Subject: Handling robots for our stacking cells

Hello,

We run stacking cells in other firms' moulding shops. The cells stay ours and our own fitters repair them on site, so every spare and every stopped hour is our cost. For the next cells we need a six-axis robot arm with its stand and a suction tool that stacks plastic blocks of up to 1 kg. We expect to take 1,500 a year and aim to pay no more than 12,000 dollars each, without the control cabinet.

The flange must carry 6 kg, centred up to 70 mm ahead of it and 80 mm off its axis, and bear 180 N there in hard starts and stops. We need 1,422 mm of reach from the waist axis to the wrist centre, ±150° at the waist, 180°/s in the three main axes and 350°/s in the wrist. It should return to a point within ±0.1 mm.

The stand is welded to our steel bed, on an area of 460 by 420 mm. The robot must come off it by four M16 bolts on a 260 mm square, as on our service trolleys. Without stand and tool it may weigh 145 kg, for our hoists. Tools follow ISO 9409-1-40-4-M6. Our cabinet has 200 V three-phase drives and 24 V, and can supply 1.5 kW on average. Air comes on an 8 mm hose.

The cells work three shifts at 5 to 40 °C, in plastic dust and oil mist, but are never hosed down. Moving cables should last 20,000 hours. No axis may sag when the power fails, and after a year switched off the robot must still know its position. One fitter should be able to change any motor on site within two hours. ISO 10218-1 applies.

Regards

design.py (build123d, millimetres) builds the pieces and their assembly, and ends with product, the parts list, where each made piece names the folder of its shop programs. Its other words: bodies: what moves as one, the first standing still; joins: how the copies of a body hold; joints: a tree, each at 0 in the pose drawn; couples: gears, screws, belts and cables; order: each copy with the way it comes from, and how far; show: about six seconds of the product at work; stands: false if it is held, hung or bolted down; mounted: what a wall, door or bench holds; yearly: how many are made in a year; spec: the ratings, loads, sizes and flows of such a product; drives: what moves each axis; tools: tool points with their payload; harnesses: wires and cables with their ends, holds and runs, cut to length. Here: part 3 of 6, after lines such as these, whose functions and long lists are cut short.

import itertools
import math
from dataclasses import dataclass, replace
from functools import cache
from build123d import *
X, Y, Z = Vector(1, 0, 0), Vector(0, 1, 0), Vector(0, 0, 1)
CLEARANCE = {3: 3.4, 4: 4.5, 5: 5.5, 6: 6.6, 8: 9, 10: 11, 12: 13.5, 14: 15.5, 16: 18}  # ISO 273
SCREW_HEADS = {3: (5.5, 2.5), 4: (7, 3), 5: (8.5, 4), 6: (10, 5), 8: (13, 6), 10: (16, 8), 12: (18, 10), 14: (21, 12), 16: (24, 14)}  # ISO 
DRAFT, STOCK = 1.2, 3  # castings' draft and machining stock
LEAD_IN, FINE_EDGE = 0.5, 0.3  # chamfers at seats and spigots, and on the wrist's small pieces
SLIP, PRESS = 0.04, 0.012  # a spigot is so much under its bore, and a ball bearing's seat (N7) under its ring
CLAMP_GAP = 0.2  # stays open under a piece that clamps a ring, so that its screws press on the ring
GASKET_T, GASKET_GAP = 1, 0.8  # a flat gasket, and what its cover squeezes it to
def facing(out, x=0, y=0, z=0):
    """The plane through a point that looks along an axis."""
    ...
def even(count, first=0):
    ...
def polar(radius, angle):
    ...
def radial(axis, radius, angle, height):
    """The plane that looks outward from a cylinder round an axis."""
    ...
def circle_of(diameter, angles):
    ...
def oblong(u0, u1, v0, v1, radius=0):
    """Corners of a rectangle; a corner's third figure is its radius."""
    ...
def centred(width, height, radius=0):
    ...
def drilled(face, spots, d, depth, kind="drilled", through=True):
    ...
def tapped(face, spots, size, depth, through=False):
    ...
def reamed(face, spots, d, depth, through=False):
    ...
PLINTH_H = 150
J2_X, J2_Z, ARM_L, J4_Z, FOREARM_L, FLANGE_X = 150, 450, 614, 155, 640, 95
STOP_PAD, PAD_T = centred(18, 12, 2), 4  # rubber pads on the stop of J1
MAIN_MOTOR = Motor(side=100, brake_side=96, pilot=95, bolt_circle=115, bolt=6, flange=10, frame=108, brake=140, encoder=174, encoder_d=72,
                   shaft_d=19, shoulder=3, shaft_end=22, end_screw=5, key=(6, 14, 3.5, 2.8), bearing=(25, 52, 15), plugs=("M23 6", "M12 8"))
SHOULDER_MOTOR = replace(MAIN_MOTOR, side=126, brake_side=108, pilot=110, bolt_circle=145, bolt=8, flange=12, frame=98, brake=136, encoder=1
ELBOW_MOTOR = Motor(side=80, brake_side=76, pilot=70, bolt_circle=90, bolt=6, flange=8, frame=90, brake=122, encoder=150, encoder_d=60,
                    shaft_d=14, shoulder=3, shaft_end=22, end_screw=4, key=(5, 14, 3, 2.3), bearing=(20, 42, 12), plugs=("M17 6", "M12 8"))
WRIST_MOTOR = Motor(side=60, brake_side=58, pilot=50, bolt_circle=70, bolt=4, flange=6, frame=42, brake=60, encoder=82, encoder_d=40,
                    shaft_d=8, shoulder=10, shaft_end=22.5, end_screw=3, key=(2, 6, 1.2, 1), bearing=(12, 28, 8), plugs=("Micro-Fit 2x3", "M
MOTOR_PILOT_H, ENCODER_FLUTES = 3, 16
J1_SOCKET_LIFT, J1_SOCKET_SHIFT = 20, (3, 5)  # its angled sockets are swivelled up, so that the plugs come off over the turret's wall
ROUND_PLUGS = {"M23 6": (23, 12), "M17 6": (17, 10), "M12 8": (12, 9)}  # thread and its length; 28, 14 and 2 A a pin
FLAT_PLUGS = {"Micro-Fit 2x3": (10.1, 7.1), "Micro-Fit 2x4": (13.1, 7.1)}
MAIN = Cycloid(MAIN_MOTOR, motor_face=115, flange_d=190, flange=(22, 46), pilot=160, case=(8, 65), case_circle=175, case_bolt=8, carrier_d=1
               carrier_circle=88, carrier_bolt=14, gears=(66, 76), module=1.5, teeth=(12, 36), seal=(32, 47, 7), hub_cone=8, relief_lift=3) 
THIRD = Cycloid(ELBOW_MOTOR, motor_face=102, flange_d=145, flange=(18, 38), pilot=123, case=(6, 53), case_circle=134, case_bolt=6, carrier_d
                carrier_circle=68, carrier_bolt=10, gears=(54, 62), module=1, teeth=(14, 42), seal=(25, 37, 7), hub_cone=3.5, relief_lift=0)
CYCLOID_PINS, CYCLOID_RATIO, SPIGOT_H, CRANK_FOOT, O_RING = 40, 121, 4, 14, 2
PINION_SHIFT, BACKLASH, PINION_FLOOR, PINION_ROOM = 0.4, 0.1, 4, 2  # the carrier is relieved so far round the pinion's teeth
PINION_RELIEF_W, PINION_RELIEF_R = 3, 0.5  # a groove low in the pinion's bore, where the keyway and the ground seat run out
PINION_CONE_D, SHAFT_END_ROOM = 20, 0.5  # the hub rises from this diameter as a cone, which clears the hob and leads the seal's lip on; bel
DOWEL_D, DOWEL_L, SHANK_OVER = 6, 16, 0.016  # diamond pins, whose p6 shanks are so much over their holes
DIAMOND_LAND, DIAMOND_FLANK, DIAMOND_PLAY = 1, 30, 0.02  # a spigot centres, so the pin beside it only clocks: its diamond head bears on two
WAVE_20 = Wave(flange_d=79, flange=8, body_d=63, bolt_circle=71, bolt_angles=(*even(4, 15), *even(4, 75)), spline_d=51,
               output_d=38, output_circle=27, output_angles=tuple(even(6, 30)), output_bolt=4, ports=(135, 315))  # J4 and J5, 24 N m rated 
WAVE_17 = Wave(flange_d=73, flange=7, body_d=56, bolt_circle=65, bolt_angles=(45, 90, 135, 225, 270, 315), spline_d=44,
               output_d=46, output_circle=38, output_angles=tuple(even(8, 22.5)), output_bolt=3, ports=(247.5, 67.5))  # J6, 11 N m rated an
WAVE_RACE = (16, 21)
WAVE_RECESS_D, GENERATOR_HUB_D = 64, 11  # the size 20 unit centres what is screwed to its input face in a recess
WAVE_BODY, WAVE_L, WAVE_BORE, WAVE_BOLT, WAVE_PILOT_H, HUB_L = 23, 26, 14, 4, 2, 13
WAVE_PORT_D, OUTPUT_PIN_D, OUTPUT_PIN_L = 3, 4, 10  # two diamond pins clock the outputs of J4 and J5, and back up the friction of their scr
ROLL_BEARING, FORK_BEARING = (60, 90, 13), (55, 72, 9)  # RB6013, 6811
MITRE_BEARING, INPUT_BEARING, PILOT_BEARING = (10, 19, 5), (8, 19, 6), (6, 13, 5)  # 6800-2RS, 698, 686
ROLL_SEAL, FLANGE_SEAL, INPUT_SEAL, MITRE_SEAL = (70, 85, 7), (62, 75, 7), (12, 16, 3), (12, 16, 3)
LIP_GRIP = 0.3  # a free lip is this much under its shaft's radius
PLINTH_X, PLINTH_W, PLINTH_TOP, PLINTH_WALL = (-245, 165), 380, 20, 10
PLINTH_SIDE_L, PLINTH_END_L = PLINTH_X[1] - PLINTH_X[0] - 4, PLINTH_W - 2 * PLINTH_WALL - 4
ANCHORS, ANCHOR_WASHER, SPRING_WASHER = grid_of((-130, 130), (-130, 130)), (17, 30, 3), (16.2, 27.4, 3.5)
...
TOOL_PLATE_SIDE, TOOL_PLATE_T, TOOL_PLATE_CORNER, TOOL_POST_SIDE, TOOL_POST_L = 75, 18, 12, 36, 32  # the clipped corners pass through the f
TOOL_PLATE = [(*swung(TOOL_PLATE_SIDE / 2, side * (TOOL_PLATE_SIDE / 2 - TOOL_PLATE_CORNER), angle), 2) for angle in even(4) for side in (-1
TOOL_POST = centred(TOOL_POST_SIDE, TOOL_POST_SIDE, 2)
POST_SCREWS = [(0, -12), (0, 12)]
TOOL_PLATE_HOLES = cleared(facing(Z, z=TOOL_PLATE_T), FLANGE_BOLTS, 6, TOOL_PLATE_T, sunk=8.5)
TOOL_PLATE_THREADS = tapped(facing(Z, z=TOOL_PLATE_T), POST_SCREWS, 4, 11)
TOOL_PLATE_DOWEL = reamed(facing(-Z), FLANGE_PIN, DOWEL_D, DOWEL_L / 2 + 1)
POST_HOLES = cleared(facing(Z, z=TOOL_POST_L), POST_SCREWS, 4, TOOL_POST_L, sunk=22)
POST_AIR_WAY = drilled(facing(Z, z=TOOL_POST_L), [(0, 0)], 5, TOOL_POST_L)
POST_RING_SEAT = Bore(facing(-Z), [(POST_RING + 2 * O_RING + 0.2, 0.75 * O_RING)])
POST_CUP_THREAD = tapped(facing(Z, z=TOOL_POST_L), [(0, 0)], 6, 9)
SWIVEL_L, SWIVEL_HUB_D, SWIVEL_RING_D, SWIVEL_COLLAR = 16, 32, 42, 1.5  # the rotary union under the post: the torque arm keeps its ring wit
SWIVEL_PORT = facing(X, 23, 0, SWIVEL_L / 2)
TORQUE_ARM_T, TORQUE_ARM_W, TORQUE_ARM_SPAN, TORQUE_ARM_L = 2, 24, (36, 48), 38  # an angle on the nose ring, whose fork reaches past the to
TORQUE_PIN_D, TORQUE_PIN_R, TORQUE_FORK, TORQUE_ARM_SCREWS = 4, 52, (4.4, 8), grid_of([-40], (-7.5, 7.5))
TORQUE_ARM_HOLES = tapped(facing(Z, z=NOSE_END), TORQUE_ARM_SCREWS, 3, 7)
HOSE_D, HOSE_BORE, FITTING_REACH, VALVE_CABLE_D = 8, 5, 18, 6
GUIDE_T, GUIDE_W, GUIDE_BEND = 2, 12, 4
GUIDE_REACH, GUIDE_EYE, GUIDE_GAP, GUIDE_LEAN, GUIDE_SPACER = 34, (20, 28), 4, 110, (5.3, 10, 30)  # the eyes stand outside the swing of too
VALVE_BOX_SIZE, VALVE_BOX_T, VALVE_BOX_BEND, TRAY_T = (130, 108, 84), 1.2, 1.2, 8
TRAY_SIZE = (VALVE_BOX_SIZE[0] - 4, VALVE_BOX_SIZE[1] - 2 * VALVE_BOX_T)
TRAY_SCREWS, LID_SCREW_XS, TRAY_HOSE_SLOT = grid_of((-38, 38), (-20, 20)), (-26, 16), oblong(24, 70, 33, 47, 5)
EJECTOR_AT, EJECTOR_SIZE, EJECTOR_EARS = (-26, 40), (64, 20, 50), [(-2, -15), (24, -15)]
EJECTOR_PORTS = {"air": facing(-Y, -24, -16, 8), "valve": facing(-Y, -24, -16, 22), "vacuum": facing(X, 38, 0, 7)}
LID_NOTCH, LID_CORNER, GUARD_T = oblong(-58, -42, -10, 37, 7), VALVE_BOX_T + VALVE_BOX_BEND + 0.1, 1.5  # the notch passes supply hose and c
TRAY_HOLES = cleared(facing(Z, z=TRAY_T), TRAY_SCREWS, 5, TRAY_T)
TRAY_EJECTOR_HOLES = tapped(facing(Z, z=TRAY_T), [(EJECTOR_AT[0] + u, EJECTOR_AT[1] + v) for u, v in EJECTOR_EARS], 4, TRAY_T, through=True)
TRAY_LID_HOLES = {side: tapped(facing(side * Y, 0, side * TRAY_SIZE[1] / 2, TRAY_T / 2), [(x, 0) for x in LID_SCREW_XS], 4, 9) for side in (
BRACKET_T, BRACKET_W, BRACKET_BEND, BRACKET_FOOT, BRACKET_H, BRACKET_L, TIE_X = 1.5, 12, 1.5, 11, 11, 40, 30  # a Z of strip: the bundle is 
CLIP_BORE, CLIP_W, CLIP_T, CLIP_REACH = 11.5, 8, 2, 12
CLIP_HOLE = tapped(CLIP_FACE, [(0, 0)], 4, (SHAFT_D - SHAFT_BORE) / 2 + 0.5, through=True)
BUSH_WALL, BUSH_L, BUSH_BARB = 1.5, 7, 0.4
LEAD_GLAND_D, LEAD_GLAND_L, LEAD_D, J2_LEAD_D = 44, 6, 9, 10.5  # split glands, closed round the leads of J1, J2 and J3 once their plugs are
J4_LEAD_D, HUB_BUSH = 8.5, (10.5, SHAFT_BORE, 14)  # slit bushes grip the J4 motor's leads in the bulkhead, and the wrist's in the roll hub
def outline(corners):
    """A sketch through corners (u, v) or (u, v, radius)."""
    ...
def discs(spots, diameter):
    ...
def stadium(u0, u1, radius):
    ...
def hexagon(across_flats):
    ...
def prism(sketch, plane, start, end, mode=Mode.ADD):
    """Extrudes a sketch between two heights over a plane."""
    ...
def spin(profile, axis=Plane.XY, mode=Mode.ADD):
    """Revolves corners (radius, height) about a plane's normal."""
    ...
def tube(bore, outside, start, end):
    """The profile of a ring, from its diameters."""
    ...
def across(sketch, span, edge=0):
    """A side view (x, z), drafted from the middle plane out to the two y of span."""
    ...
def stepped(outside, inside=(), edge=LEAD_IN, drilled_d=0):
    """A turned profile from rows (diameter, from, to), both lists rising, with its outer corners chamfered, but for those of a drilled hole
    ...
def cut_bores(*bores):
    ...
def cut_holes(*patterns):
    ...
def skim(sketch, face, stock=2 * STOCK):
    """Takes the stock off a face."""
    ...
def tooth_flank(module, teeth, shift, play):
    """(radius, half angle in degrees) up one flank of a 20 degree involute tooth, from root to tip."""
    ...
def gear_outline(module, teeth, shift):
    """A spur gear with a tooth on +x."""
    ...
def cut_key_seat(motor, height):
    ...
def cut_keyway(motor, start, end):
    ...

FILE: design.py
@cache
def wrist_body():
    back, front = WRIST_NOSE_X[0], WRIST_NOSE_X[1] + STOCK
    with BuildSketch() as side_view:
        Circle(WRIST_R)
        add(outline(oblong(0, back + 6, -WRIST_NECK, WRIST_NECK)))
    with BuildPart() as body:
        add(across(side_view.sketch, (-WRIST_HALF - STOCK, WRIST_HALF + STOCK)))
        add(across(outline(oblong(0, back + 6, 1 - WRIST_R, WRIST_R - 1)), (-WRIST_RIB, WRIST_RIB), edge=4))
        spin([(0, back), (WRIST_HALF, back), (WRIST_NOSE_R, back + 4, 2), (WRIST_NOSE_R, front), (0, front)], Plane((0, 0, 0), x_dir=Z, z_dir=X))
    return body.part


def make_wrist():
    with BuildPart() as wrist:
        add(wrist_body())
        split(bisect_by=WRIST_NOSE_BORE.face, keep=Keep.BOTTOM)
        for side in SIDE.values():
            skim(discs([(0, 0)], WRIST_SWING_D), side.offset(WRIST_HALF), WRIST_NOSE_R)
        cut_bores(WRIST_OUTPUT_BORE, WRIST_CROSS_BORE, WRIST_NOSE_BORE)
        cut_holes(WRIST_OUTPUT_HOLES, WRIST_PIN_HOLES, WRIST_TRUNNION_HOLES, WRIST_NOSE_HOLES, WRIST_SLEEVE_HOLES, *MITRE_PORTS)
    return wrist.part


# ================================================================ turned pieces: the profile, then holes, teeth and key seats
DISH = stepped([(MAIN.flange_d, 0, DISH_RIM), (MAIN.pilot - 3 * SLIP, DISH_RIM, DISH_RIM + DISH_SPIGOT_H), (DISH_TOP_D, DISH_RIM + DISH_SPIGOT_H, DISH_H)],
               [(MAIN.pilot, 0, DISH_PILOT_H), (DISH_ROOM_D, DISH_PILOT_H, DISH_H - DISH_LID), (MAIN.seal[0] + 4, DISH_H - DISH_LID, DISH_H - SEAL_SEAT_DEPTH),
                (MAIN.seal[1], DISH_H - SEAL_SEAT_DEPTH, DISH_H - MOTOR_PILOT_H - 1), (MAIN_MOTOR.pilot, DISH_H - MOTOR_PILOT_H - 1, DISH_H)])


def make_motor_base():
    with BuildPart() as dish:
        spin(DISH)
        cut_holes(DISH_HOLES, DISH_MOTOR_HOLES, DISH_INLET)
    return dish.part


def pinion_levels(unit):
    """Where a pinion's teeth begin and end, the floor of its bore, and the face that bears on the motor shaft's shoulder."""
    return unit.gears[0] - 1, unit.gears[1], unit.motor_face - unit.motor.shaft_end - 1, unit.motor_face - unit.motor.shoulder


def pinion_reliefs(unit):
    """The grooves in a pinion's bore, from the floor up: diameter, from, to. The shaft's seat begins above the last."""
    motor, floor = unit.motor, pinion_levels(unit)[2]
    ledge = floor + unit.relief_lift
    shaft_end = [(motor.shaft_d + 2 * SHAFT_END_ROOM, floor, ledge + PINION_RELIEF_R)] if unit.relief_lift else []
    return [*shaft_end, (motor.shaft_d + 2 * motor.key[3] + 1, ledge, ledge + PINION_RELIEF_W)]


def pinion_blank(unit, grinding=0):
    first, last, floor, top = pinion_levels(unit)
    flank, shoulder = tooth_flank(unit.module, unit.teeth[0], PINION_SHIFT, BACKLASH), floor - PINION_FLOOR
    return stepped([(2 * flank[-1][0], first, last), (2 * flank[0][0] - 0.5, last, shoulder), (PINION_CONE_D, shoulder), (unit.seal[0] + 2 * grinding, shoulder + unit.hub_cone, top)],
                   [(CLEARANCE[unit.motor.end_screw], first, floor), (unit.motor.shaft_d - 2 * grinding, floor, top)], drilled_d=CLEARANCE[unit.motor.end_screw])


def pinion(unit):
    first, last, _, top = pinion_levels(unit)
    with BuildSketch() as gaps:
        Circle(unit.seal[0] / 2)
        add(gear_outline(unit.module, unit.teeth[0], PINION_SHIFT), mode=Mode.SUBTRACT)
    reliefs = pinion_reliefs(unit)
    with BuildPart() as gear:
        spin(pinion_blank(unit))
        prism(gaps.sketch, Plane.XY, first, last, Mode.SUBTRACT)
        for d, low, high in reliefs:
            spin([(0, low), (d / 2, low, PINION_RELIEF_R), (d / 2, high, PINION_RELIEF_R), (0, high)], mode=Mode.SUBTRACT)
        cut_keyway(unit.motor, reliefs[-1][2], top)
    return gear.part


def make_main_pinion():
    return pinion(MAIN)


def make_elbow_pinion():
    return pinion(THIRD)


J4_FLANGE = stepped([(WAVE_20.flange_d + 4, -WAVE_PILOT_H, J4_FLANGE_T)],
                    [(WAVE_20.flange_d, -WAVE_PILOT_H, 0), (WAVE_20.spline_d + 1, 0, J4_FLANGE_T - MOTOR_PILOT_H - 1), (WRIST_MOTOR.pilot, J4_FLANGE_T - MOTOR_PILOT_H - 1, J4_FLANGE_T)])


def make_motor_flange():
    with BuildPart() as flange:
        spin(J4_FLANGE)
        cut_holes(J4_FLANGE_HOLES, J4_FLANGE_THREADS)
    return flange.part


ROLL_SHAFT = stepped([(SHAFT_D, -WAVE_PILOT_H, SHAFT_L - SHAFT_FLANGE[1]), (SHAFT_FLANGE[0], SHAFT_L - SHAFT_FLANGE[1], SHAFT_L), (SHAFT_SPIGOT[0] - SLIP, SHAFT_L, SHAFT_L + SHAFT_SPIGOT[1])],
                     [(WAVE_20.output_d, -WAVE_PILOT_H, 0), (0, 0, SHAFT_FLOOR), (SHAFT_BORE, SHAFT_FLOOR, SHAFT_L + SHAFT_SPIGOT[1])])  # its floor keeps the J4 unit's grease in


def make_roll_shaft():
    with BuildPart() as shaft:
        spin(ROLL_SHAFT)
        prism(stadium(*SHAFT_SLOT, SHAFT_SLOT_W / 2), SHAFT_SLOT_FACE, -SHAFT_SLOT_DEPTH, 0, Mode.SUBTRACT)
        cut_holes(SHAFT_FLOOR_HOLES, SHAFT_PIN_HOLES, SHAFT_FLANGE_HOLES, CLIP_HOLE)
    return shaft.part


ROLL_HUB = stepped([(ROLL_BEARING[0], CLAMP_GAP, ROLL_BEARING[2]), (ROLL_SEAL[0], ROLL_BEARING[2], ROLL_HUB_FLANGE[0]), (ROLL_HUB_D, *ROLL_HUB_FLANGE), (ROLL_HUB_SPIGOT - SLIP, ROLL_HUB_FLANGE[1], ROLL_HUB_FLANGE[1] + SPIGOT_H)],
                   [(SHAFT_SPIGOT[0], CLAMP_GAP, SHAFT_SPIGOT[1] + 1), (SHAFT_BORE, SHAFT_SPIGOT[1] + 1, ROLL_HUB_FLANGE[1] + SPIGOT_H)])


def make_roll_hub():
    with BuildPart() as hub:
        spin(ROLL_HUB)
        cut_holes(ROLL_HUB_HOLES, ROLL_HUB_THREADS, ROLL_HUB_DOWEL)
    return hub.part


RETAINER = stepped([(ROLL_BEARING[1] - SLIP, -1, CLAMP_GAP), (2 * NOSE_R, CLAMP_GAP, RETAINER_T)], [(ROLL_SHOULDER_D - 2, -1, RETAINER_T - ROLL_SEAL[2]), (ROLL_SEAL[1], RETAINER_T - ROLL_SEAL[2], RETAINER_T)])


def make_bearing_retainer():
    with BuildPart() as retainer:
        spin(RETAINER)
        cut_holes(RETAINER_HOLES)
    return retainer.part


J5_CAP = stepped([(WAVE_RECESS_D - SLIP, -WAVE_PILOT_H, 0), (WAVE_20.flange_d - 0.2, 0, J5_CAP_T), (J5_CAP_STEP[0], J5_CAP_T, J5_CAP_STEP[1]), (J5_CAP_HUB[0], J5_CAP_STEP[1], J5_CAP_HUB[1])],
                 [(WAVE_RECESS_D - 5, -WAVE_PILOT_H, 0), (INPUT_BEARING[1] - PRESS, 0, INPUT_BEARING[2]), (INPUT_SEAL[1], INPUT_BEARING[2], J5_CAP_HUB[1])], FINE_EDGE)


def make_input_cap():
    with BuildPart() as cap:
        spin(J5_CAP)
        cut_holes(J5_CAP_HOLES, J5_PORTS)
    return cap.part


J5_SHAFT = stepped([(PILOT_BEARING[0], J5_SHAFT_FROM, J5_OUTPUT_Y), (INPUT_BEARING[0], J5_OUTPUT_Y, J5_COLLAR[1]), J5_COLLAR, (INPUT_BEARING[0], J5_SHIM_Y, J5_SHAFT_END)], edge=FINE_EDGE)


def make_input_shaft():
    with BuildPart() as shaft:
        spin(J5_SHAFT)
        for height in J5_SHAFT_KEYS:
            cut_key_seat(WRIST_MOTOR, height)
        cut_holes(J5_END_HOLE)
    return shaft.part


MITRE_JOURNALS = (MITRE_BEARING_YS[0] + CLAMP_GAP, MITRE_BEARING_YS[1] + MITRE_BEARING[2] - CLAMP_GAP)
MITRE_SHAFT = stepped([(WRIST_MOTOR.shaft_d - 0.02, MITRE_SHAFT_FROM, MITRE_JOURNALS[0]), (MITRE_BEARING[0], MITRE_JOURNALS[0], MITRE_COLLAR[1]), MITRE_COLLAR,
                       (MITRE_BEARING[0], MITRE_COLLAR[2], MITRE_JOURNALS[1]), (WRIST_MOTOR.shaft_d - 0.02, MITRE_JOURNALS[1], SHAFT_END_Y)], edge=0.2)


def make_mitre_shaft():
    with BuildPart() as shaft:
        spin(MITRE_SHAFT)
        for height in MITRE_SHAFT_KEYS:
            cut_key_seat(WRIST_MOTOR, height)
        cut_holes(OUTER_END_HOLE, INNER_END_HOLE)
    return shaft.part


MITRE_SEATS = [(MITRE_BEARING[1] - PRESS, *span) for span in ((MITRE_HUB[1], MITRE_COLLAR[1]), (MITRE_COLLAR[2] - END_PLAY, PULLEY_Y))]
MITRE_SPAN = (MITRE_SEATS[0][2], MITRE_SEATS[1][1])  # between the two bearings
MITRE_SEAL_Y, TRUNNION_SHOULDER = MITRE_COLLAR[2] - MITRE_SEAL[2] - 1, FORK_BEARING_Y + FORK_BEARING[2]
TRUNNION = stepped([(CROSS_BORE_D - SLIP, MITRE_HUB[1], WRIST_HALF), (FORK_BEARING[0], WRIST_HALF, TRUNNION_SHOULDER), (FORK_BEARING[0] + 4, TRUNNION_SHOULDER, TRUNNION_SHOULDER + FORK_FLOAT),
                    (TRUNNION_FLANGE_D, TRUNNION_SHOULDER + FORK_FLOAT, PULLEY_Y)],
                   [MITRE_SEATS[0], (MITRE_SEAL[1] - 1, MITRE_SPAN[0], MITRE_SEAL_Y), (MITRE_SEAL[1], MITRE_SEAL_Y, MITRE_SPAN[1]), MITRE_SEATS[1]], FINE_EDGE)
SLEEVE = stepped([(SLEEVE_D - SLIP, MITRE_HUB[1], SLEEVE_FLANGE[1]), SLEEVE_FLANGE], [MITRE_SEATS[0], (MITRE_BEARING[1] - 3, *MITRE_SPAN), (*MITRE_SEATS[1][:2], SLEEVE_FLANGE[2])], FINE_EDGE)


def make_trunnion():
    with BuildPart() as trunnion:
        spin(TRUNNION)
        cut_holes(TRUNNION_HOLES)
    return trunnion.part


def make_bearing_sleeve():
    with BuildPart() as sleeve:
        spin(SLEEVE)
        cut_holes(SLEEVE_HOLES)
    return sleeve.part

NOSE_RING = stepped([(2 * WRIST_NOSE_R, WRIST_NOSE_X[1] + CLAMP_GAP, NOSE_END)],
                    [(WAVE_17.flange_d, WRIST_NOSE_X[1] + CLAMP_GAP, NOSE_WEB_X[0]), (WAVE_17.body_d + 1, *NOSE_WEB_X), (FLANGE_SEAL[1] - 2, NOSE_WEB_X[1], FLANGE_SEAL_X), (FLANGE_SEAL[1], FLANGE_SEAL_X, NOSE_END)])


def make_nose_ring():
    with BuildPart() as nose:
        spin(NOSE_RING)
        cut_holes(NOSE_RING_HOLES, TORQUE_ARM_HOLES, *J6_PORTS)
    return nose.part


TOOL_FLANGE = stepped([(FLANGE_SEAL[0], J6_OUTPUT_X - WAVE_PILOT_H, FLANGE_X - FLANGE_SPIGOT[1]), (FLANGE_SPIGOT[0] - SLIP, FLANGE_X - FLANGE_SPIGOT[1], FLANGE_X)],
                      [(WAVE_17.output_d, J6_OUTPUT_X - WAVE_PILOT_H, J6_OUTPUT_X), (0, J6_OUTPUT_X, FLANGE_X - FLANGE_RECESS[1]), (FLANGE_RECESS[0], FLANGE_X - FLANGE_RECESS[1], FLANGE_X)])


def make_tool_flange():
    with BuildPart() as flange:
        spin(TOOL_FLANGE)
        cut_holes(FLANGE_THREADS, FLANGE_DOWEL, FLANGE_HOLES)
    return flange.part


PULLEY = stepped([(PULLEY_HUB_D, 0, PULLEY_FLANGE[0]), (PULLEY_FLANGE_D, *PULLEY_FLANGE), (PULLEY_TIP_D, PULLEY_FLANGE[1], HUB_L)], [(WRIST_MOTOR.shaft_d, 0, HUB_L)], FINE_EDGE)


def make_pulley():
    with BuildSketch() as teeth:
        Circle(PULLEY_TIP_D / 2)
        with PolarLocations(GROOVE_AT, PULLEY_TEETH):
            Circle(GROOVE_R, mode=Mode.SUBTRACT)
        fillet(teeth.vertices(), TOOTH_TIP_R)
    with BuildPart() as pulley:
        spin(PULLEY)
        prism(discs([(0, 0)], PULLEY_FLANGE_D) - teeth.sketch, Plane.XY, PULLEY_FLANGE[1], HUB_L, Mode.SUBTRACT)
        cut_keyway(WRIST_MOTOR, 0, HUB_L)
    return pulley.part


# ================================================================ milled pieces
def make_tool_plate():
    with BuildPart() as plate:
        prism(outline(TOOL_PLATE), Plane.XY, 0, TOOL_PLATE_T)
        spin(stepped([(FLANGE_RECESS[0] - SLIP, -SPIGOT_H, 1)]))
        cut_holes(TOOL_PLATE_HOLES, TOOL_PLATE_THREADS, TOOL_PLATE_DOWEL)
    return plate.part


def make_tool_post():
    with BuildPart() as post:
        prism(outline(TOOL_POST), Plane.XY, 0, TOOL_POST_L)
        cut_bores(POST_RING_SEAT)
        cut_holes(POST_HOLES, POST_AIR_WAY, POST_CUP_THREAD)
    return post.part


# ================================================================ plate and sheet
def plinth_top_blank():
    return outline(oblong(*PLINTH_X, -PLINTH_W / 2, PLINTH_W / 2, 2))


def make_plinth_top():
    with BuildPart() as top:
        prism(plinth_top_blank(), Plane.XY, -PLINTH_TOP, 0)
        cut_holes(PLINTH_HOLES)
    return top.part


def plinth_wall_blank(length):
    return outline(oblong(-length / 2, length / 2, 0, PLINTH_H - PLINTH_TOP))


def make_plinth_side():
    with BuildPart() as wall:
        prism(plinth_wall_blank(PLINTH_SIDE_L), Plane.XY, 0, PLINTH_WALL)
    return wall.part


def make_plinth_end():
    with BuildPart() as wall:
        prism(plinth_wall_blank(PLINTH_END_L), Plane.XY, 0, PLINTH_WALL)
    return wall.part


def make_waist_stop():
    with BuildPart() as stop:
        prism(outline(WAIST_STOP_PLAN), Plane.XY, 0, WAIST_STOP_T)
        cut_holes(WAIST_STOP_HOLES, REAR_LIFT_HOLE)
    return stop.part


def make_stop_pad():
    with BuildPart() as pad:
        prism(outline(STOP_PAD), Plane.XY, 0, PAD_T)
    return pad.part


def clamp_plate_blank():
    return outline(CLAMP_PLATE) - outline(CLAMP_PLATE_WINDOW)


def make_clamp_plate():
    with BuildPart() as plate:
        prism(clamp_plate_blank(), Plane.XY, 0, CLAMP_PLATE_T)
        cut_holes(CLAMP_PLATE_HOLES)
    return plate.part


def make_cap_gasket():
    with BuildPart() as gasket:
        spin(tube(2 * BACK_ROOM_R, 2 * CAP_FLANGE_R, 0, GASKET_T))
        prism(discs(CAP_SCREWS, CLEARANCE[5]), Plane.XY, 0, GASKET_T, Mode.SUBTRACT)
    return gasket.part


def make_pocket_gasket():
    with BuildPart() as gasket:
        prism(holed(POCKET_GASKET, (POCKET_SCREWS + SOCKET_PLATE_SCREWS, CLEARANCE[5])), Plane.XY, 0, GASKET_T)
        for window in POCKET_GASKET_WINDOWS:
            prism(outline(window), Plane.XY, 0, GASKET_T, Mode.SUBTRACT)
    return gasket.part


def seat_ring_blank(unit):
    bore, outside = SEAT_RINGS[unit]
    with BuildSketch() as blank:
        Circle(outside / 2)
        Circle(bore / 2, mode=Mode.SUBTRACT)
        add(discs(unit.carrier_bolts + unit.grease_way, CLEARANCE[unit.carrier_bolt]), mode=Mode.SUBTRACT)
    return blank.sketch


def seat_ring(unit):
    with BuildPart() as ring:
        prism(seat_ring_blank(unit), Plane.XY, 0, SEAT_RING_T)
    return ring.part


def make_shoulder_seat_ring():
    return seat_ring(MAIN)


def make_elbow_seat_ring():
    return seat_ring(THIRD)


def holed(corners, *patterns):
    """A plate's blank, from its outline and (spots, diameter) of its holes."""
    with BuildSketch() as blank:
        add(outline(corners))
        for spots, diameter in patterns:
            add(discs(spots, diameter), mode=Mode.SUBTRACT)
    return blank.sketch


def box_cover_blank():
    return holed(BOX_COVER, (BOX_COVER_SCREWS, CLEARANCE[4]))


def make_box_cover():
    with BuildPart() as cover:
        prism(box_cover_blank(), Plane.XY, 0, BOX_COVER_T)
    return cover.part


def battery_hatch_blank():
    return holed(HATCH, (HATCH_SCREWS, CLEARANCE[4]))


def make_battery_hatch():
    with BuildPart() as hatch:
        prism(battery_hatch_blank(), Plane.XY, 0, PANEL_T)
        cut_holes(HATCH_BOARD_HOLES, HATCH_BATTERY_HOLES)
    return hatch.part


def roll_shim_blank():
    with BuildSketch() as blank:
        Circle(SHAFT_FLANGE[0] / 2)
        Circle(SHAFT_SPIGOT[0] / 2 + 0.1, mode=Mode.SUBTRACT)
        add(discs(SHAFT_SCREWS, CLEARANCE[4]), mode=Mode.SUBTRACT)
    return blank.sketch


def make_roll_shim():
    with BuildPart() as shim:
        prism(roll_shim_blank(), Plane.XY, 0, SHIM_T)
    return shim.part


def connector_plate_blank():
    with BuildSketch() as blank:
        RectangleRounded(*PANEL_SIZE, 4)
        add(Pos(*HATCH_AT) * outline(HATCH_WINDOW), mode=Mode.SUBTRACT)
        for inlet in INLETS:
            with Locations(inlet.at):
                RectangleRounded(*inlet.cut, 2, mode=Mode.SUBTRACT)
        for spots, diameter in ((PANEL_SCREWS, CLEARANCE[5]), ([BASE_USER_SOCKET], USER_SOCKET_D + 0.5), ([BASE_AIR_INLET], AIR_UNION_D + 0.5)):
            add(discs(spots, diameter), mode=Mode.SUBTRACT)
    return blank.sketch


def make_connector_plate():
    with BuildPart() as plate:
        prism(connector_plate_blank(), Plane.XY, 0, PANEL_T)
        cut_holes(PANEL_SOCKET_HOLES, PANEL_HATCH_HOLES, PANEL_EARTH_HOLE)
    return plate.part


def socket_plate_blank():
    return holed(SOCKET_PLATE, (SOCKET_PLATE_SCREWS, CLEARANCE[5]), ([POCKET_SOCKET], USER_SOCKET_D + 0.5))


def make_socket_plate():
    with BuildPart() as plate:
        prism(socket_plate_blank(), Plane.XY, 0, POCKET_PLATE_T)
    return plate.part


def elbow_plate_blank():
    return holed(POCKET_PLATE, (POCKET_SCREWS, CLEARANCE[5]), ([POCKET_AIR], AIR_UNION_D + 0.5), ([POCKET_GLAND], GLAND_THREAD - 3))


def make_elbow_plate():
    with BuildPart() as plate:
        prism(elbow_plate_blank(), Plane.XY, 0, POCKET_PLATE_T)
        cut_holes(POCKET_GLAND_HOLE)
    return plate.part


def motor_plate_blank():
    with BuildSketch() as blank:
        RectangleRounded(*PLATE_SIZE, 10)
        Circle(WRIST_MOTOR.pilot / 2 + 0.2, mode=Mode.SUBTRACT)
        with Locations(*PLATE_SCREWS):
            SlotCenterToCenter(PLATE_TRAVEL, CLEARANCE[4], mode=Mode.SUBTRACT)
    return blank.sketch


def make_motor_plate():
    with BuildPart() as plate:
        prism(motor_plate_blank(), Plane.XY, 0, PLATE_T)
        cut_holes(PLATE_HOLES)
    return plate.part


def pulley_disc_blank():
    with BuildSketch() as blank:
        Circle(PULLEY_FLANGE_D / 2)
        Circle(CLEARANCE[WRIST_MOTOR.end_screw] / 2, mode=Mode.SUBTRACT)
    return blank.sketch


def make_pulley_disc():
    with BuildPart() as disc:
        prism(pulley_disc_blank(), Plane.XY, 0, PULLEY_DISC_T)
    return disc.part


def tray_blank():
    with BuildSketch() as blank:
        RectangleRounded(*TRAY_SIZE, 3)
        add(outline(TRAY_HOSE_SLOT), mode=Mode.SUBTRACT)
    return blank.sketch


def make_valve_tray():
    with BuildPart() as tray:
        prism(tray_blank(), Plane.XY, 0, TRAY_T)
        cut_holes(TRAY_HOLES, TRAY_EJECTOR_HOLES, *TRAY_LID_HOLES.values())
    return tray.part


def channel_section(width):
    """The valve box's section across two of its sides."""
    out, top, thick, bend = width / 2, VALVE_BOX_SIZE[2], VALVE_BOX_T, VALVE_BOX_BEND
    return outline([(-out, 0), (-out, top, bend + thick), (out, top, bend + thick), (out, 0), (out - thick, 0), (out - thick, top - thick, bend), (thick - out, top - thick, bend), (thick - out, 0)])


def make_valve_box():
    length, width, _ = VALVE_BOX_SIZE
    with BuildPart() as box:
        prism(channel_section(width), Plane.YZ, LID_CORNER - length / 2, length / 2 - LID_CORNER)
        prism(channel_section(length), Plane.XZ, LID_CORNER - width / 2, width / 2 - LID_CORNER)
        prism(discs([(x, TRAY_T / 2) for x in LID_SCREW_XS], CLEARANCE[4]), Plane.XZ, -width, width, Mode.SUBTRACT)
        prism(outline(LID_NOTCH), Plane.XZ, 0, width, Mode.SUBTRACT)
    return box.part


def make_hose_guide():
    """A strip under a cover screw, wound to an open eye."""
    thick, tight, wide = GUIDE_T, GUIDE_BEND, GUIDE_BEND + GUIDE_T
    far, near = GUIDE_REACH, GUIDE_REACH - GUIDE_EYE[0]
    back = -GUIDE_EYE[1]
    section = [(0, 0), (far, 0, tight), (far, back, tight), (near, back, tight), (near, -GUIDE_GAP), (near - thick, -GUIDE_GAP),
               (near - thick, back - thick, wide), (far + thick, back - thick, wide), (far + thick, thick, wide), (0, thick)]
    with BuildPart() as guide:
        prism(outline(section), Plane.XZ, -GUIDE_W / 2, GUIDE_W / 2)
        prism(discs([(0, 0)], GUIDE_W), Plane.XY, 0, thick)
        prism(discs([(0, 0)], CLEARANCE[5]), Plane.XY, 0, thick, Mode.SUBTRACT)
    return guide.part


def make_torque_arm():
    thick, (near, far), (slot, depth) = TORQUE_ARM_T, TORQUE_ARM_SPAN, TORQUE_FORK
    section = [(-near, 0), (-near, thick), (-far, thick, thick), (-far, TORQUE_ARM_L), (-far - thick, TORQUE_ARM_L), (-far - thick, 0, 2 * thick)]
    with BuildPart() as arm:
        prism(outline(section), Plane.XZ, -TORQUE_ARM_W / 2, TORQUE_ARM_W / 2)
        prism(discs(TORQUE_ARM_SCREWS, CLEARANCE[3]), Plane.XY, 0, thick, Mode.SUBTRACT)
        prism(stadium(TORQUE_ARM_L - depth, TORQUE_ARM_L, slot / 2), Plane.ZY, far, far + thick, Mode.SUBTRACT)
    return arm.part


def make_cable_bracket():
    thick, tight, wide = BRACKET_T, BRACKET_BEND, BRACKET_BEND + BRACKET_T
    section = [(0, 0), (BRACKET_FOOT + thick, 0, wide), (BRACKET_FOOT + thick, BRACKET_H - thick, tight), (BRACKET_L, BRACKET_H - thick),
               (BRACKET_L, BRACKET_H), (BRACKET_FOOT, BRACKET_H, wide), (BRACKET_FOOT, thick, tight), (0, thick)]
    with BuildPart() as bracket:
        prism(outline(section), Plane.XZ, -BRACKET_W / 2, BRACKET_W / 2)
        prism(discs([(0, 0)], BRACKET_W), Plane.XY, 0, thick)
        prism(discs([(BRACKET_L, 0)], BRACKET_W), Plane.XY, BRACKET_H - thick, BRACKET_H)
        prism(discs([(0, 0)], CLEARANCE[5]), Plane.XY, 0, thick, Mode.SUBTRACT)
    return bracket.part


def make_battery_board():
    with BuildPart() as board:
        with BuildSketch():
            Rectangle(*BOARD_SIZE)
            add(discs(BOARD_SCREWS, BOARD_HOLE), mode=Mode.SUBTRACT)
        extrude(amount=BOARD_T)
    return board.part


# ================================================================ bought units: servo motors
def motor_section(motor, side, ribbed=False):
    """The square of a motor, with its corners cut back for the flange's screws."""
    with BuildSketch() as section:
        Rectangle(side, side)
        with PolarLocations(motor.bolt_circle / 2 + 15 - motor.bolt, 4, 45):
            Rectangle(30, side / 2, mode=Mode.SUBTRACT)
        if ribbed:
            with PolarLocations(side / 2, 4), GridLocations(0, side // 6, 1, 3):
                Rectangle(6, side // 12, mode=Mode.SUBTRACT)
    return section.sketch


def motor_inside(motor):
    """Diameters of stator and rotor, and the heights of the two bearings."""
    return motor.side - 10, motor.side // 2, (2, motor.frame - 2 - motor.bearing[2])


def motor_sockets(motor):
    """Mouths of the power and the encoder socket: angled round ones on the main motors, flat ones beside the encoder on the wrist motors."""
    if motor is WRIST_MOTOR:
        return [Plane((4, y, motor.brake + 9), x_dir=Z, z_dir=-X) for y in (25.2, -24.5)]
    out, (y, rise) = {MAIN_MOTOR: (Vector(0, *polar(1, J1_SOCKET_LIFT)), J1_SOCKET_SHIFT), SHOULDER_MOTOR: (Y, (0, 0)), ELBOW_MOTOR: (-Y, (0, 0))}[motor]
    spots = [(-(motor.brake_side + ROUND_PLUGS[motor.plugs[0]][0] + 7) / 2, (motor.frame + motor.brake) / 2), (-motor.encoder_d / 2 - 10, (motor.brake + motor.encoder) / 2)]
    return [facing(out, x, y, z + rise) for x, z in spots]


def add_motor_socket(motor, which):
    mouth = motor_sockets(motor)[which]
    if motor is WRIST_MOTOR:
        wide, high = FLAT_PLUGS[motor.plugs[which]]
        prism(outline(oblong(-9, 9, -5, 5 + 3 * which)), mouth, -12, 0)
        prism(outline(oblong(-wide / 2, wide / 2, -high / 2, high / 2)), mouth, -6, 0, Mode.SUBTRACT)
    else:
        size, reach = ROUND_PLUGS[motor.plugs[which]]
        prism(outline(oblong(-size / 2 - 1, size / 2 + 4 + 4 * which, -size / 2 - 1, size / 2 + 1, 3)), mouth, -22, -reach)
        spin([(0, -reach), (size / 2, -reach), (size / 2, 0), (size / 2 - 1.5, 0), (size / 2 - 1.5, -1), (0, -1)], mouth)


def make_motor_frame(motor):
    stator_d, _, bearings = motor_inside(motor)
    with BuildPart() as frame:
        prism(outline(centred(motor.side, motor.side, motor.side // 9)), Plane.XY, 0, motor.flange)
        prism(motor_section(motor, motor.side, ribbed=motor is not WRIST_MOTOR), Plane.XY, motor.flange, motor.frame)
        spin(stepped([(motor.pilot - SLIP, -MOTOR_PILOT_H, 1)]))
        prism(discs(motor.bolts, CLEARANCE[motor.bolt]), Plane.XY, 0, motor.flange, Mode.SUBTRACT)
        for diameter, start, end in ((motor.bearing[0] + 1, -MOTOR_PILOT_H, motor.frame), (motor.bearing[1], bearings[0], motor.frame - 2), (stator_d, bearings[0] + motor.bearing[2], bearings[1])):
            prism(discs([(0, 0)], diameter), Plane.XY, start, end, Mode.SUBTRACT)
    return frame.part


def make_motor_stator(motor):
    stator_d, rotor_d, bearings = motor_inside(motor)
    start, end = bearings[0] + motor.bearing[2], bearings[1]
    with BuildPart() as stator:
        spin(tube(rotor_d + 1, stator_d, start, end))
        prism(discs(circle_of((stator_d + rotor_d) / 2, even(12)), motor.side / 12), Plane.XY, start, end, Mode.SUBTRACT)
    return stator.part


def motor_end_hole(motor):
    return tapped(facing(-Z, z=-motor.shaft_end), [(0, 0)], motor.end_screw, 3 * motor.end_screw)


def make_motor_rotor(motor):
    """Shaft, magnets, brake disc and code disc."""
    _, rotor_d, bearings = motor_inside(motor)
    start, end, journal, disc = bearings[0] + motor.bearing[2], bearings[1], motor.bearing[0] - 0.06, motor.frame + 4
    with BuildPart() as rotor:
        spin(stepped([(motor.shaft_d - 0.02, -motor.shaft_end, -motor.shoulder), (journal, -motor.shoulder, start + 0.05), (journal + 3, start + 0.05, start + 2), (rotor_d, start + 2, end - 2),
                      (journal + 3, end - 2, end - 0.05), (journal, end - 0.05, disc), (motor.brake_side - 20, disc, disc + 3), (6, disc + 3, motor.brake + 5), (motor.encoder_d - 14, motor.brake + 5, motor.brake + 6)], edge=FINE_EDGE))
        cut_key_seat(motor, motor.key_at)
        cut_holes(motor_end_hole(motor))
    return rotor.part


def make_motor_brake(motor):
    with BuildPart() as brake:
        prism(motor_section(motor, motor.brake_side), Plane.XY, motor.frame, motor.brake)
        chamfer(brake.faces().sort_by(Axis.Z)[-1].edges(), motor.side // 40)
        add_motor_socket(motor, 0)
        for diameter, start, end in ((motor.bearing[0] + 1, motor.frame, motor.brake), (motor.brake_side - 18, motor.frame + 3.8, motor.frame + 7.2)):
            prism(discs([(0, 0)], diameter), Plane.XY, start, end, Mode.SUBTRACT)
    return brake.part


def make_motor_encoder(motor):
    radius = motor.encoder_d / 2
    with BuildPart() as encoder:
        spin([(0, motor.brake), (radius, motor.brake), (radius, motor.encoder, 5), (0, motor.encoder)])
        if motor is not WRIST_MOTOR:
            prism(discs(circle_of(motor.encoder_d + 5, even(ENCODER_FLUTES)), 8), Plane.XY, motor.brake + 4, motor.encoder, Mode.SUBTRACT)
        add_motor_socket(motor, 1)
        prism(discs([(0, 0)], motor.encoder_d - 6), Plane.XY, motor.brake, motor.encoder - 4, Mode.SUBTRACT)
    return encoder.part


def make_encoder_board(motor):
    with BuildPart() as board:
        prism(discs([(0, 0)], motor.encoder_d - 6), Plane.XY, motor.brake + 8, motor.brake + 8 + BOARD_T)
        prism(outline(oblong(-5, 5, -5, 5)), Plane.XY, motor.brake + 8, motor.brake + 11)
    return board.part


# ================================================================ bought units: reducers
def main_bearing_size(unit):
    return unit.carrier_d, unit.pilot - 10, 10


def main_bearing_heights(unit):
    return unit.case[0] + 4, unit.case[1] - 13


def make_cycloid_case(unit):
    _, outside, width = main_bearing_size(unit)
    with BuildPart() as case:
        spin(stepped([(unit.pilot - SLIP, unit.case[0], unit.flange[0]), (unit.flange_d, *unit.flange), (unit.pilot - SLIP, unit.flange[1], unit.case[1])], [(unit.carrier_d + 0.1, *unit.case)]))
        for height in main_bearing_heights(unit):
            prism(discs([(0, 0)], outside), Plane.XY, height, height + width, Mode.SUBTRACT)
        prism(discs([(0, 0)], unit.carrier_d + 8), Plane.XY, *main_bearing_heights(unit), Mode.SUBTRACT)
        prism(discs(unit.case_bolts, CLEARANCE[unit.case_bolt]), Plane.XY, *unit.flange, Mode.SUBTRACT)
    return case.part


def carrier_holes(unit):
    return tapped(facing(-Z), unit.carrier_bolts, unit.carrier_bolt, 2 * unit.carrier_bolt - 2)


def o_ring_bore(unit):
    return unit.carrier_d - 12


def make_cycloid_carrier(unit):
    low, high = main_bearing_heights(unit)
    low, high, top = low + main_bearing_size(unit)[2] + 0.05, high - 0.05, unit.gears[0] - 1
    with BuildPart() as carrier:
        spin(stepped([(unit.spigot - SLIP, -SPIGOT_H, 0), (unit.carrier_d - 0.06, 0, low), (unit.carrier_d + 7, low, high), (unit.carrier_d - 0.06, high, top)]))
        prism(discs([(0, 0)], unit.module * (unit.teeth[0] + 2 + 2 * PINION_SHIFT) + 2 * PINION_ROOM), Plane.XY, top - 8, top, Mode.SUBTRACT)
        for x, y in circle_of(2 * unit.crank_r, even(2)):
            spin(crank_profile(unit, 0.05), facing(Z, x, y), Mode.SUBTRACT)
        spin(tube(o_ring_bore(unit) - 0.6, o_ring_bore(unit) + 2 * O_RING + 0.8, 0, 0.75 * O_RING), mode=Mode.SUBTRACT)
        cut_holes(carrier_holes(unit), reamed(facing(-Z), unit.dowel, DOWEL_D, DOWEL_L / 2 + 1), drilled(facing(-Z), unit.grease_way, 5, CRANK_FOOT + 1))
    return carrier.part


def crank_profile(unit, play=0):
    journal, throw = unit.crank_r / 4 + play, unit.crank_r / 3 + play
    low, high = unit.flange[0] + 2 - play, unit.flange[1] - 4 + play
    return [(0, CRANK_FOOT - play), (journal, CRANK_FOOT - play), (journal, low), (throw, low), (throw, high), (journal, high), (journal, unit.gears[0]), (0, unit.gears[0])]


def make_cycloid_crank(unit):
    with BuildPart() as crank:
        spin(crank_profile(unit))
        prism(gear_outline(unit.module, unit.teeth[1], -PINION_SHIFT), Plane.XY.rotated((0, 0, 180 / unit.teeth[1])), *unit.gears)
    return crank.part


def make_wave_housing(unit):
    """Circular spline, and the outer ring of the crossed-roller bearing."""
    with BuildPart() as housing:
        spin(stepped([(unit.flange_d - SLIP, 0, unit.flange), (unit.body_d - SLIP, unit.flange, WAVE_BODY)],
                     [(unit.spline_d, 0, unit.flange), (unit.spline_d + 3, unit.flange, WAVE_RACE[0]), (unit.body_d - 5, *WAVE_RACE), (unit.output_d + 0.1, WAVE_RACE[1], WAVE_BODY)], FINE_EDGE))
        prism(discs(unit.bolts, CLEARANCE[WAVE_BOLT]), Plane.XY, 0, unit.flange, Mode.SUBTRACT)
        if unit is WAVE_20:
            prism(discs([(0, 0)], WAVE_RECESS_D), Plane.XY, 0, WAVE_PILOT_H + CLAMP_GAP, Mode.SUBTRACT)
        for angle in unit.ports:
            cut_holes(drilled(radial(Plane.XY, unit.body_d / 2, angle, unit.port_at), [(0, 0)], WAVE_PORT_D, (unit.body_d - unit.spline_d) / 2))
    return housing.part


def wave_output_holes(unit):
    return tapped(facing(Z, z=WAVE_L), unit.output_bolts, unit.output_bolt, 7.5)


def make_flexspline(unit):
    """The thin cup, with the output flange and the bearing's inner ring."""
    low, high = WAVE_RACE[0] + 0.05, WAVE_RACE[1] - 0.05
    with BuildPart() as cup:
        spin(stepped([(unit.spline_d - 0.1, 1, low), (unit.body_d - 5.1, low, high), (unit.output_d - SLIP, high, WAVE_L)], [(unit.spline_d - 2, 1, HUB_L + 1), (WAVE_BORE, HUB_L + 1, WAVE_L)], FINE_EDGE))
        if unit is WAVE_17:
            prism(discs([(0, 0)], WAVE_BORE + 2), Plane.XY, WAVE_BODY, WAVE_L)
        else:
            cut_holes(reamed(facing(Z, z=WAVE_L), unit.output_pins, OUTPUT_PIN_D, OUTPUT_PIN_L / 2 + 1))
        cut_holes(wave_output_holes(unit))
    return cup.part


def make_wave_generator(unit):
    with BuildPart() as cam:
        spin(stepped([(GENERATOR_HUB_D, 0, 1), (unit.spline_d - 2.1, 1, 7), (GENERATOR_HUB_D + 2, 7, HUB_L)], [(WRIST_MOTOR.shaft_d, 0, HUB_L)], FINE_EDGE))
        cut_keyway(WRIST_MOTOR, 0, HUB_L)
    return cam.part

def make_mitre_gear():
    """The cones' apex is the origin; the teeth are those of the spur gear on the back cone."""
    lean = math.sqrt(0.5)
    cone = MITRE_MODULE * MITRE_TEETH / 2 / lean
    flank = tooth_flank(MITRE_MODULE, MITRE_TEETH / lean, 0, BACKLASH)
    toe, half_pitch = 1 - MITRE_FACE / cone, 180 * lean / MITRE_TEETH

    def on_back_cone(radius, share=1):
        return radius * lean * share, (2 * cone - radius) * lean * share

    side = [(radius, half_pitch - half) for radius, half in flank] + [(flank[-1][0] + 0.5, half_pitch - flank[-1][1])]
    gap = [(radius, -half) for radius, half in side[::-1]] + side
    root, tip = flank[0][0] - 0.5, flank[-1][0]
    with BuildPart() as cutter:
        loft([Plane((0, 0, 2 * cone * lean * share), x_dir=(1, 0, -1), z_dir=(1, 0, 1)) * outline([polar(radius * share, half) for radius, half in gap]) for share in (toe - 0.1, 1.1)])
    with BuildPart() as gear:
        bore, hub = WRIST_MOTOR.shaft_d / 2, GENERATOR_HUB_D / 2 + 0.8
        spin([(bore, MITRE_HUB[0]), (hub, MITRE_HUB[0]), on_back_cone(root, toe), on_back_cone(tip, toe), on_back_cone(tip), on_back_cone(root), (9, 17),
              (9, MITRE_HUB[1] - 1), (hub, MITRE_HUB[1] - 1), (hub, MITRE_HUB[1]), (bore, MITRE_HUB[1])])
        with PolarLocations(0, MITRE_TEETH, 180 / MITRE_TEETH):
            add(cutter.part, mode=Mode.SUBTRACT)
        cut_keyway(WRIST_MOTOR, *MITRE_HUB)
    return gear.part


# ================================================================ bought parts
def make_ring(bore, outside, width):
    """A washer, a sleeve, or a bearing as one piece."""
    with BuildPart() as ring:
        spin(tube(bore, outside, 0, width))
    return ring.part


def race_d(bearing):
    return bearing[0] + 0.36 * (bearing[1] - bearing[0])


def make_inner_ring(bearing):
    return make_ring(bearing[0], race_d(bearing), bearing[2])


def make_outer_ring(bearing):
    return make_ring(race_d(bearing) + 0.08, *bearing[1:])


def make_roll_outer_ring():
    with BuildPart() as ring:
        add(make_outer_ring(ROLL_BEARING))
        for angle in ROLL_PORT_ANGLES:
            cut_holes(drilled(radial(Plane.XY, ROLL_BEARING[1] / 2, angle, ROLL_BEARING[2] / 2), [(0, 0)], 2, (ROLL_BEARING[1] - ROLL_BEARING[0]) / 2))
    return ring.part


def make_lip_seal(bore, outside, width):
    lip, rim, unit = bore / 2, outside / 2, width / 7
    with BuildPart() as seal:
        spin([(rim, 0), (rim, width), (lip + unit, width), (lip - LIP_GRIP, 2 * unit), (lip + 0.8 * unit, unit / 2), (lip + 2.5 * unit, unit / 2),
              (lip + 2.5 * unit, 5.5 * unit), (rim - 1.5 * unit, 5.5 * unit), (rim - 1.5 * unit, 0)])
    return seal.part


def make_o_ring(bore):
    with BuildPart() as ring:
        Torus((bore + O_RING) / 2, O_RING / 2)
    return ring.part


def make_belt(joint):
    # The back of the belt, without its teeth
    with BuildPart() as belt:
        prism(stadium(MOTOR_X[joint], 0, PULLEY_TIP_D / 2 + BELT_T), Plane.XY, 0, BELT_W)
        prism(stadium(MOTOR_X[joint], 0, PULLEY_TIP_D / 2), Plane.XY, 0, BELT_W, Mode.SUBTRACT)
    return belt.part


def make_key(motor):
    width, length = motor.key[:2]
    with BuildPart() as key:
        prism(stadium((width - length) / 2, (length - width) / 2, width / 2), Plane.XY, 0, width)
    return key.part


def make_dowel(d, length):
    """A round shank, and a diamond head with its lands on y."""
    head = d - DIAMOND_PLAY
    slope = math.tan(math.radians(DIAMOND_FLANK))
    half = (DIAMOND_LAND + slope * math.sqrt(head ** 2 - DIAMOND_LAND ** 2)) / 2
    with BuildPart() as pin:
        spin(stepped([(d + SHANK_OVER, 0, length / 2), (head, length / 2, length)], edge=d / 10))
        prism(discs([(0, 0)], 2 * d) - outline([(half, 0), (0, half / slope), (-half, 0), (0, -half / slope)]), Plane.XY, length / 2, length, Mode.SUBTRACT)
    return pin.part


def make_spring_washer():
    """DIN 127 B, pressed flat."""
    bore, outside, thick = SPRING_WASHER
    with BuildPart() as washer:
        spin(tube(bore, outside, 0, thick))
        prism(outline(oblong(0, outside, -0.5, 0.5)), Plane.XY, 0, thick, Mode.SUBTRACT)
    return washer.part


def make_screw_plug(size):
    """ISO 4026, as long as it is thick."""
    with BuildPart() as plug:
        spin([(0, -size), (0.4 * size, -size), (size / 2, -0.9 * size), (size / 2, 0), (0, 0)])
        prism(hexagon(size / 2), Plane.XY, -0.4 * size, 0, Mode.SUBTRACT)
    return plug.part


def make_buffer():
    stud, length = BUFFER_STUD
    with BuildPart() as buffer:
        spin([(0, -length), (stud / 2, -length), (stud / 2, 0), (BUFFER_D / 2, 0), (BUFFER_D / 2, BUFFER_L, 2), (0, BUFFER_L)])
    return buffer.part


@cache
def make_screw(size, length):
    """ISO 4762."""
    head, key = SCREW_HEADS[size]
    with BuildPart() as screw:
        spin([(0, -length), (0.4 * size, -length), (size / 2, 0.1 * size - length), (size / 2, 0), (head / 2, 0), (head / 2, 0.9 * size), (head / 2 - 0.1 * size, size), (0, size)])
        prism(hexagon(key), Plane.XY, 0.45 * size, size, Mode.SUBTRACT)
    return screw.part


def make_grease_nipple():
    """DIN 71412 A, M6."""
    with BuildPart() as nipple:
        spin([(0, -5.5), (3, -5.5), (3, 3), (2, 5), (2, 6), (3.25, 7.5, 1), (2, 10), (0, 10)])
        prism(hexagon(7), Plane.XY, 0, 3)
    return nipple.part


def make_conduit_gland():
    # Its two halves are drawn as one
    with BuildPart() as gland:
        spin(stepped([(GLAND_THREAD, GLAND_INSERT[0], 0), (GLAND_D, 0, GLAND_L)], [(GLAND_BORE, *GLAND_INSERT), (CONDUIT_D, GLAND_INSERT[1], GLAND_L)], edge=1))
    return gland.part


def make_tie_mount():
    """Its ribbed stem is drawn plain."""
    (length, width, height), (d, reach, grip) = TIE_MOUNT, TIE_MOUNT_STEM
    with BuildPart() as mount:
        prism(outline(oblong(-length / 2, length / 2, 0, height, 1)) - outline(TIE_MOUNT_SLOT), Plane.XZ, -width / 2, width / 2)
        spin([(0, -reach), ((d + grip) / 2, -reach, 1), ((d + grip) / 2, 0), (0, 0)])
    return mount.part


def make_bush(bore, outside, length):
    """A rubber bush with rounded mouths; its slit is closed."""
    with BuildPart() as bush:
        spin([(bore / 2, 0, 1.5), (outside / 2, 0), (outside / 2, length), (bore / 2, length, 1.5)])
    return bush.part


def make_bulkhead_grommet():
    bore, seat, length = J4_LEAD_D / 2, J4_LEAD_HOLE.d / 2, J4_LEAD_HOLE.depth
    with BuildPart() as grommet:
        spin([(bore, -length - 3, 1.5), (seat - 0.5, -length - 3), (seat + BUSH_BARB, -length), (seat, -length), (seat, 0), (seat + 0.8, 0), (seat + 0.8, 2), (bore, 2, 1.5)])
    return grommet.part


def make_lead_gland(lead_d):
    # Its two halves and their slit insert are drawn as one
    with BuildPart() as gland:
        spin(stepped([(GLAND_THREAD, -ARM_WALL, 0), (LEAD_GLAND_D - 2, 0, LEAD_GLAND_L)], [(lead_d, -ARM_WALL, LEAD_GLAND_L)], edge=1))
        prism(hexagon(LEAD_GLAND_D) - discs([(0, 0)], GLAND_THREAD), Plane.XY, 0, LEAD_GLAND_L - 2)
    return gland.part


def make_slot_grommet():
    """A rubber channel round the edge of the roll shaft's slot."""
    edge = stadium(*SHAFT_SLOT, SHAFT_SLOT_W / 2 + SLOT_GUARD_T) - stadium(*SHAFT_SLOT, SHAFT_SLOT_W / 2 - SLOT_GUARD_T)
    with BuildPart() as grommet:
        spin(tube(SHAFT_BORE - 2 * SLOT_GUARD_T, SHAFT_D + 2 * SLOT_GUARD_T, 0, SHAFT_L))
        prism(edge, SHAFT_SLOT_FACE, -SHAFT_D / 2, SLOT_GUARD_T, Mode.INTERSECT)
        add(make_roll_shaft(), mode=Mode.SUBTRACT)
    return grommet.part


def make_notch_grommet():
    """A rubber channel over the edge of the valve box's notch."""
    wall = VALVE_BOX_SIZE[1] / 2
    with BuildSketch() as rim:
        offset(outline(LID_NOTCH), GUARD_T)
        offset(outline(LID_NOTCH), -GUARD_T, mode=Mode.SUBTRACT)
    with BuildPart() as grommet:
        prism(rim.sketch, Plane.XZ, wall - VALVE_BOX_T - GUARD_T, wall + GUARD_T)
        prism(rim.sketch - outline(LID_NOTCH), Plane.XZ, wall - VALVE_BOX_T, wall, Mode.SUBTRACT)
        split(bisect_by=facing(Z, z=TRAY_T))
    return grommet.part


def make_hood_grommet():
    outer, inner = HOOD_MOUTH_D / 2, HOOD_MOUTH_D / 2 - BUSH_WALL
    barbs = [(outer + proud, z + rise) for z in (-6, -3) for proud, rise in ((0, 0), (BUSH_BARB, 2), (0, 2))]
    with BuildPart() as bush:
        spin([(inner, -BUSH_L, 0.7), (outer, -BUSH_L, 0.5), *barbs, (outer, 0), (outer + 2, 0), (outer + 2, 2.5, 1), (inner, 2.5, 2)])
    return bush.part


def make_cable_clip(bore):
    """A P-clip: the tab's screw on the z axis, the loop at -x."""
    with BuildSketch() as section:
        add(outline(oblong(-CLIP_REACH, CLIP_W / 2, 0, CLIP_T)))
        add(discs([(-CLIP_REACH, bore / 2 + CLIP_T)], bore + 1.5 * CLIP_T))
        add(discs([(-CLIP_REACH, bore / 2 + CLIP_T)], bore), mode=Mode.SUBTRACT)
    with BuildPart() as clip:
        prism(section.sketch, Plane.XZ, -CLIP_W / 2, CLIP_W / 2)
        prism(discs([(0, 0)], CLEARANCE[4]), Plane.XY, 0, CLIP_T, Mode.SUBTRACT)
    return clip.part


def make_conduit_clamp():
    """Round the z axis, with its foot toward -y; the insert lies in the half toward +z."""
    width = CLAMP_SIZE[0]
    with BuildPart() as clamp:
        prism(outline(centred(*CLAMP_SIZE, 1.5)), Plane.XY, -CLAMP_L / 2, CLAMP_L / 2)
        prism(discs([(0, 0)], CONDUIT_D), Plane.XY, -CLAMP_L, CLAMP_L, Mode.SUBTRACT)
        fillet(clamp.faces().sort_by(Axis.Z)[0].inner_wires()[0].edges(), 2)
        prism(outline(oblong(CLAMP_SLIT - width / 2, width, -CLAMP_SLIT / 2, CLAMP_SLIT / 2)), Plane.XY, -CLAMP_L, CLAMP_L, Mode.SUBTRACT)
        cut_holes(CLAMP_SCREW_HOLES)
    return clamp.part


def make_main_socket(inlet):
    """Bulkhead housing with its crimp insert and locking lever."""
    wide, high = inlet.cut
    with BuildPart() as socket:
        prism(outline(centred(*inlet.flange, 4)), Plane.XY, 0, 4)
        prism(outline(centred(wide + 6, high + 7, 5)), Plane.XY, 4, 28)
        prism(outline(centred(wide - 1, high - 1, 3)), Plane.XY, -INSERT_DEPTH, 0)
        prism(outline(centred(wide - 1, high - 1, 3)), Plane.XY, 16, 28, Mode.SUBTRACT)
        prism(outline(centred(14, high + 16, 2)), Plane.XY, 14, 24)
        prism(discs(inlet.ears, CLEARANCE[4]), Plane.XY, 0, 4, Mode.SUBTRACT)
    return socket.part


def make_user_socket():
    """Round bulkhead socket under its dust cap."""
    with BuildPart() as socket:
        spin([(0, -BULKHEAD_L), (USER_SOCKET_D / 2, -BULKHEAD_L), (USER_SOCKET_D / 2, 0), (18, 0), (18, 3), (15, 3), (15, 6), (17, 6), (17, 22, 4), (0, 22)])
    return socket.part


def make_air_union():
    """Bulkhead push fitting, for a hose on each side."""
    with BuildPart() as union:
        spin([(0, -BULKHEAD_L), (AIR_UNION_D / 2, -BULKHEAD_L), (AIR_UNION_D / 2, 0), (7.5, 0), (7.5, UNION_L, 1), (0, UNION_L)])
        prism(hexagon(17), Plane.XY, 0, 10)
        prism(discs([(0, 0)], HOSE_BORE), Plane.XY, -BULKHEAD_L, UNION_L, Mode.SUBTRACT)
    return union.part


def make_lock_nut(size):
    with BuildPart() as nut:
        prism(hexagon(LOCK_NUTS[size]), Plane.XY, 0, LOCK_NUT_T)
        prism(discs([(0, 0)], size), Plane.XY, 0, LOCK_NUT_T, Mode.SUBTRACT)
    return nut.part


def make_standoff():
    with BuildPart() as standoff:
        prism(hexagon(5.5), Plane.XY, 0, STANDOFF_L)
        prism(discs([(0, 0)], 3), Plane.XY, -PANEL_T, 0)
        prism(discs([(0, 0)], 3), Plane.XY, 3, STANDOFF_L, Mode.SUBTRACT)
    return standoff.part


def make_battery():
    length, width, height = BATTERY_SIZE
    with BuildPart() as battery:
        prism(outline(oblong(-width / 2, width / 2, 0, height, 4)), Plane.YZ, -length / 2, length / 2)
        prism(outline(centred(12, width + 20, 3)), Plane.XY, 0, EAR_T)
        prism(discs(BATTERY_EARS, CLEARANCE[3]), Plane.XY, 0, EAR_T, Mode.SUBTRACT)
    return battery.part


def make_ejector():
    """Vacuum ejector with its solenoid valve, silencer and push fittings."""
    length, width, height = EJECTOR_SIZE
    with BuildPart() as ejector:
        prism(outline(centred(length, width, 2)), Plane.XY, 0, height)
        prism(outline(oblong(EJECTOR_EARS[0][0] - 6, EJECTOR_EARS[1][0] + 6, -width, 0, 3)), Plane.XY, 0, EAR_T)
        prism(discs(EJECTOR_EARS, CLEARANCE[4]), Plane.XY, 0, EAR_T, Mode.SUBTRACT)
        spin(tube(HOSE_BORE, 14, 0, 16), facing(Z, 14, 0, height))
        for port in EJECTOR_PORTS.values():
            spin(tube(HOSE_BORE, 12, -6, 0), port)
    return ejector.part


def make_swivel_hub():
    radius, middle = SWIVEL_HUB_D / 2, SWIVEL_L / 2
    with BuildPart() as hub:
        spin(stepped([(TOOL_POST_SIDE, 0, SWIVEL_COLLAR), (SWIVEL_HUB_D, SWIVEL_COLLAR, SWIVEL_L - SWIVEL_COLLAR), (TOOL_POST_SIDE, SWIVEL_L - SWIVEL_COLLAR, SWIVEL_L)], edge=FINE_EDGE))
        spin(oblong(radius - 1, radius, middle - 2, middle + 2), mode=Mode.SUBTRACT)
        prism(discs([(0, 0)], 4), SWIVEL_PORT, -SWIVEL_PORT.origin.X, 0, Mode.SUBTRACT)
        prism(discs([(0, 0)], POST_AIR_WAY.d), Plane.XY, middle - 3, SWIVEL_L, Mode.SUBTRACT)
        prism(discs(POST_SCREWS, CLEARANCE[4]), Plane.XY, 0, SWIVEL_L, Mode.SUBTRACT)
    return hub.part


def swivel_port():
    return tapped(SWIVEL_PORT, [(0, 0)], 6, SWIVEL_PORT.origin.X - SWIVEL_HUB_D / 2 + 1, through=True)


def make_swivel_ring():
    with BuildPart() as ring:
        spin(tube(SWIVEL_HUB_D + 0.1, SWIVEL_RING_D, SWIVEL_COLLAR + 0.1, SWIVEL_L - SWIVEL_COLLAR - 0.1))
        prism(discs([(0, 0)], 12), SWIVEL_PORT, -5, 0)
        prism(discs([(0, 0)], TORQUE_PIN_D), facing(-X, z=SWIVEL_L / 2), SWIVEL_RING_D / 2 - 1, TORQUE_PIN_R)
        cut_holes(swivel_port())
    return ring.part
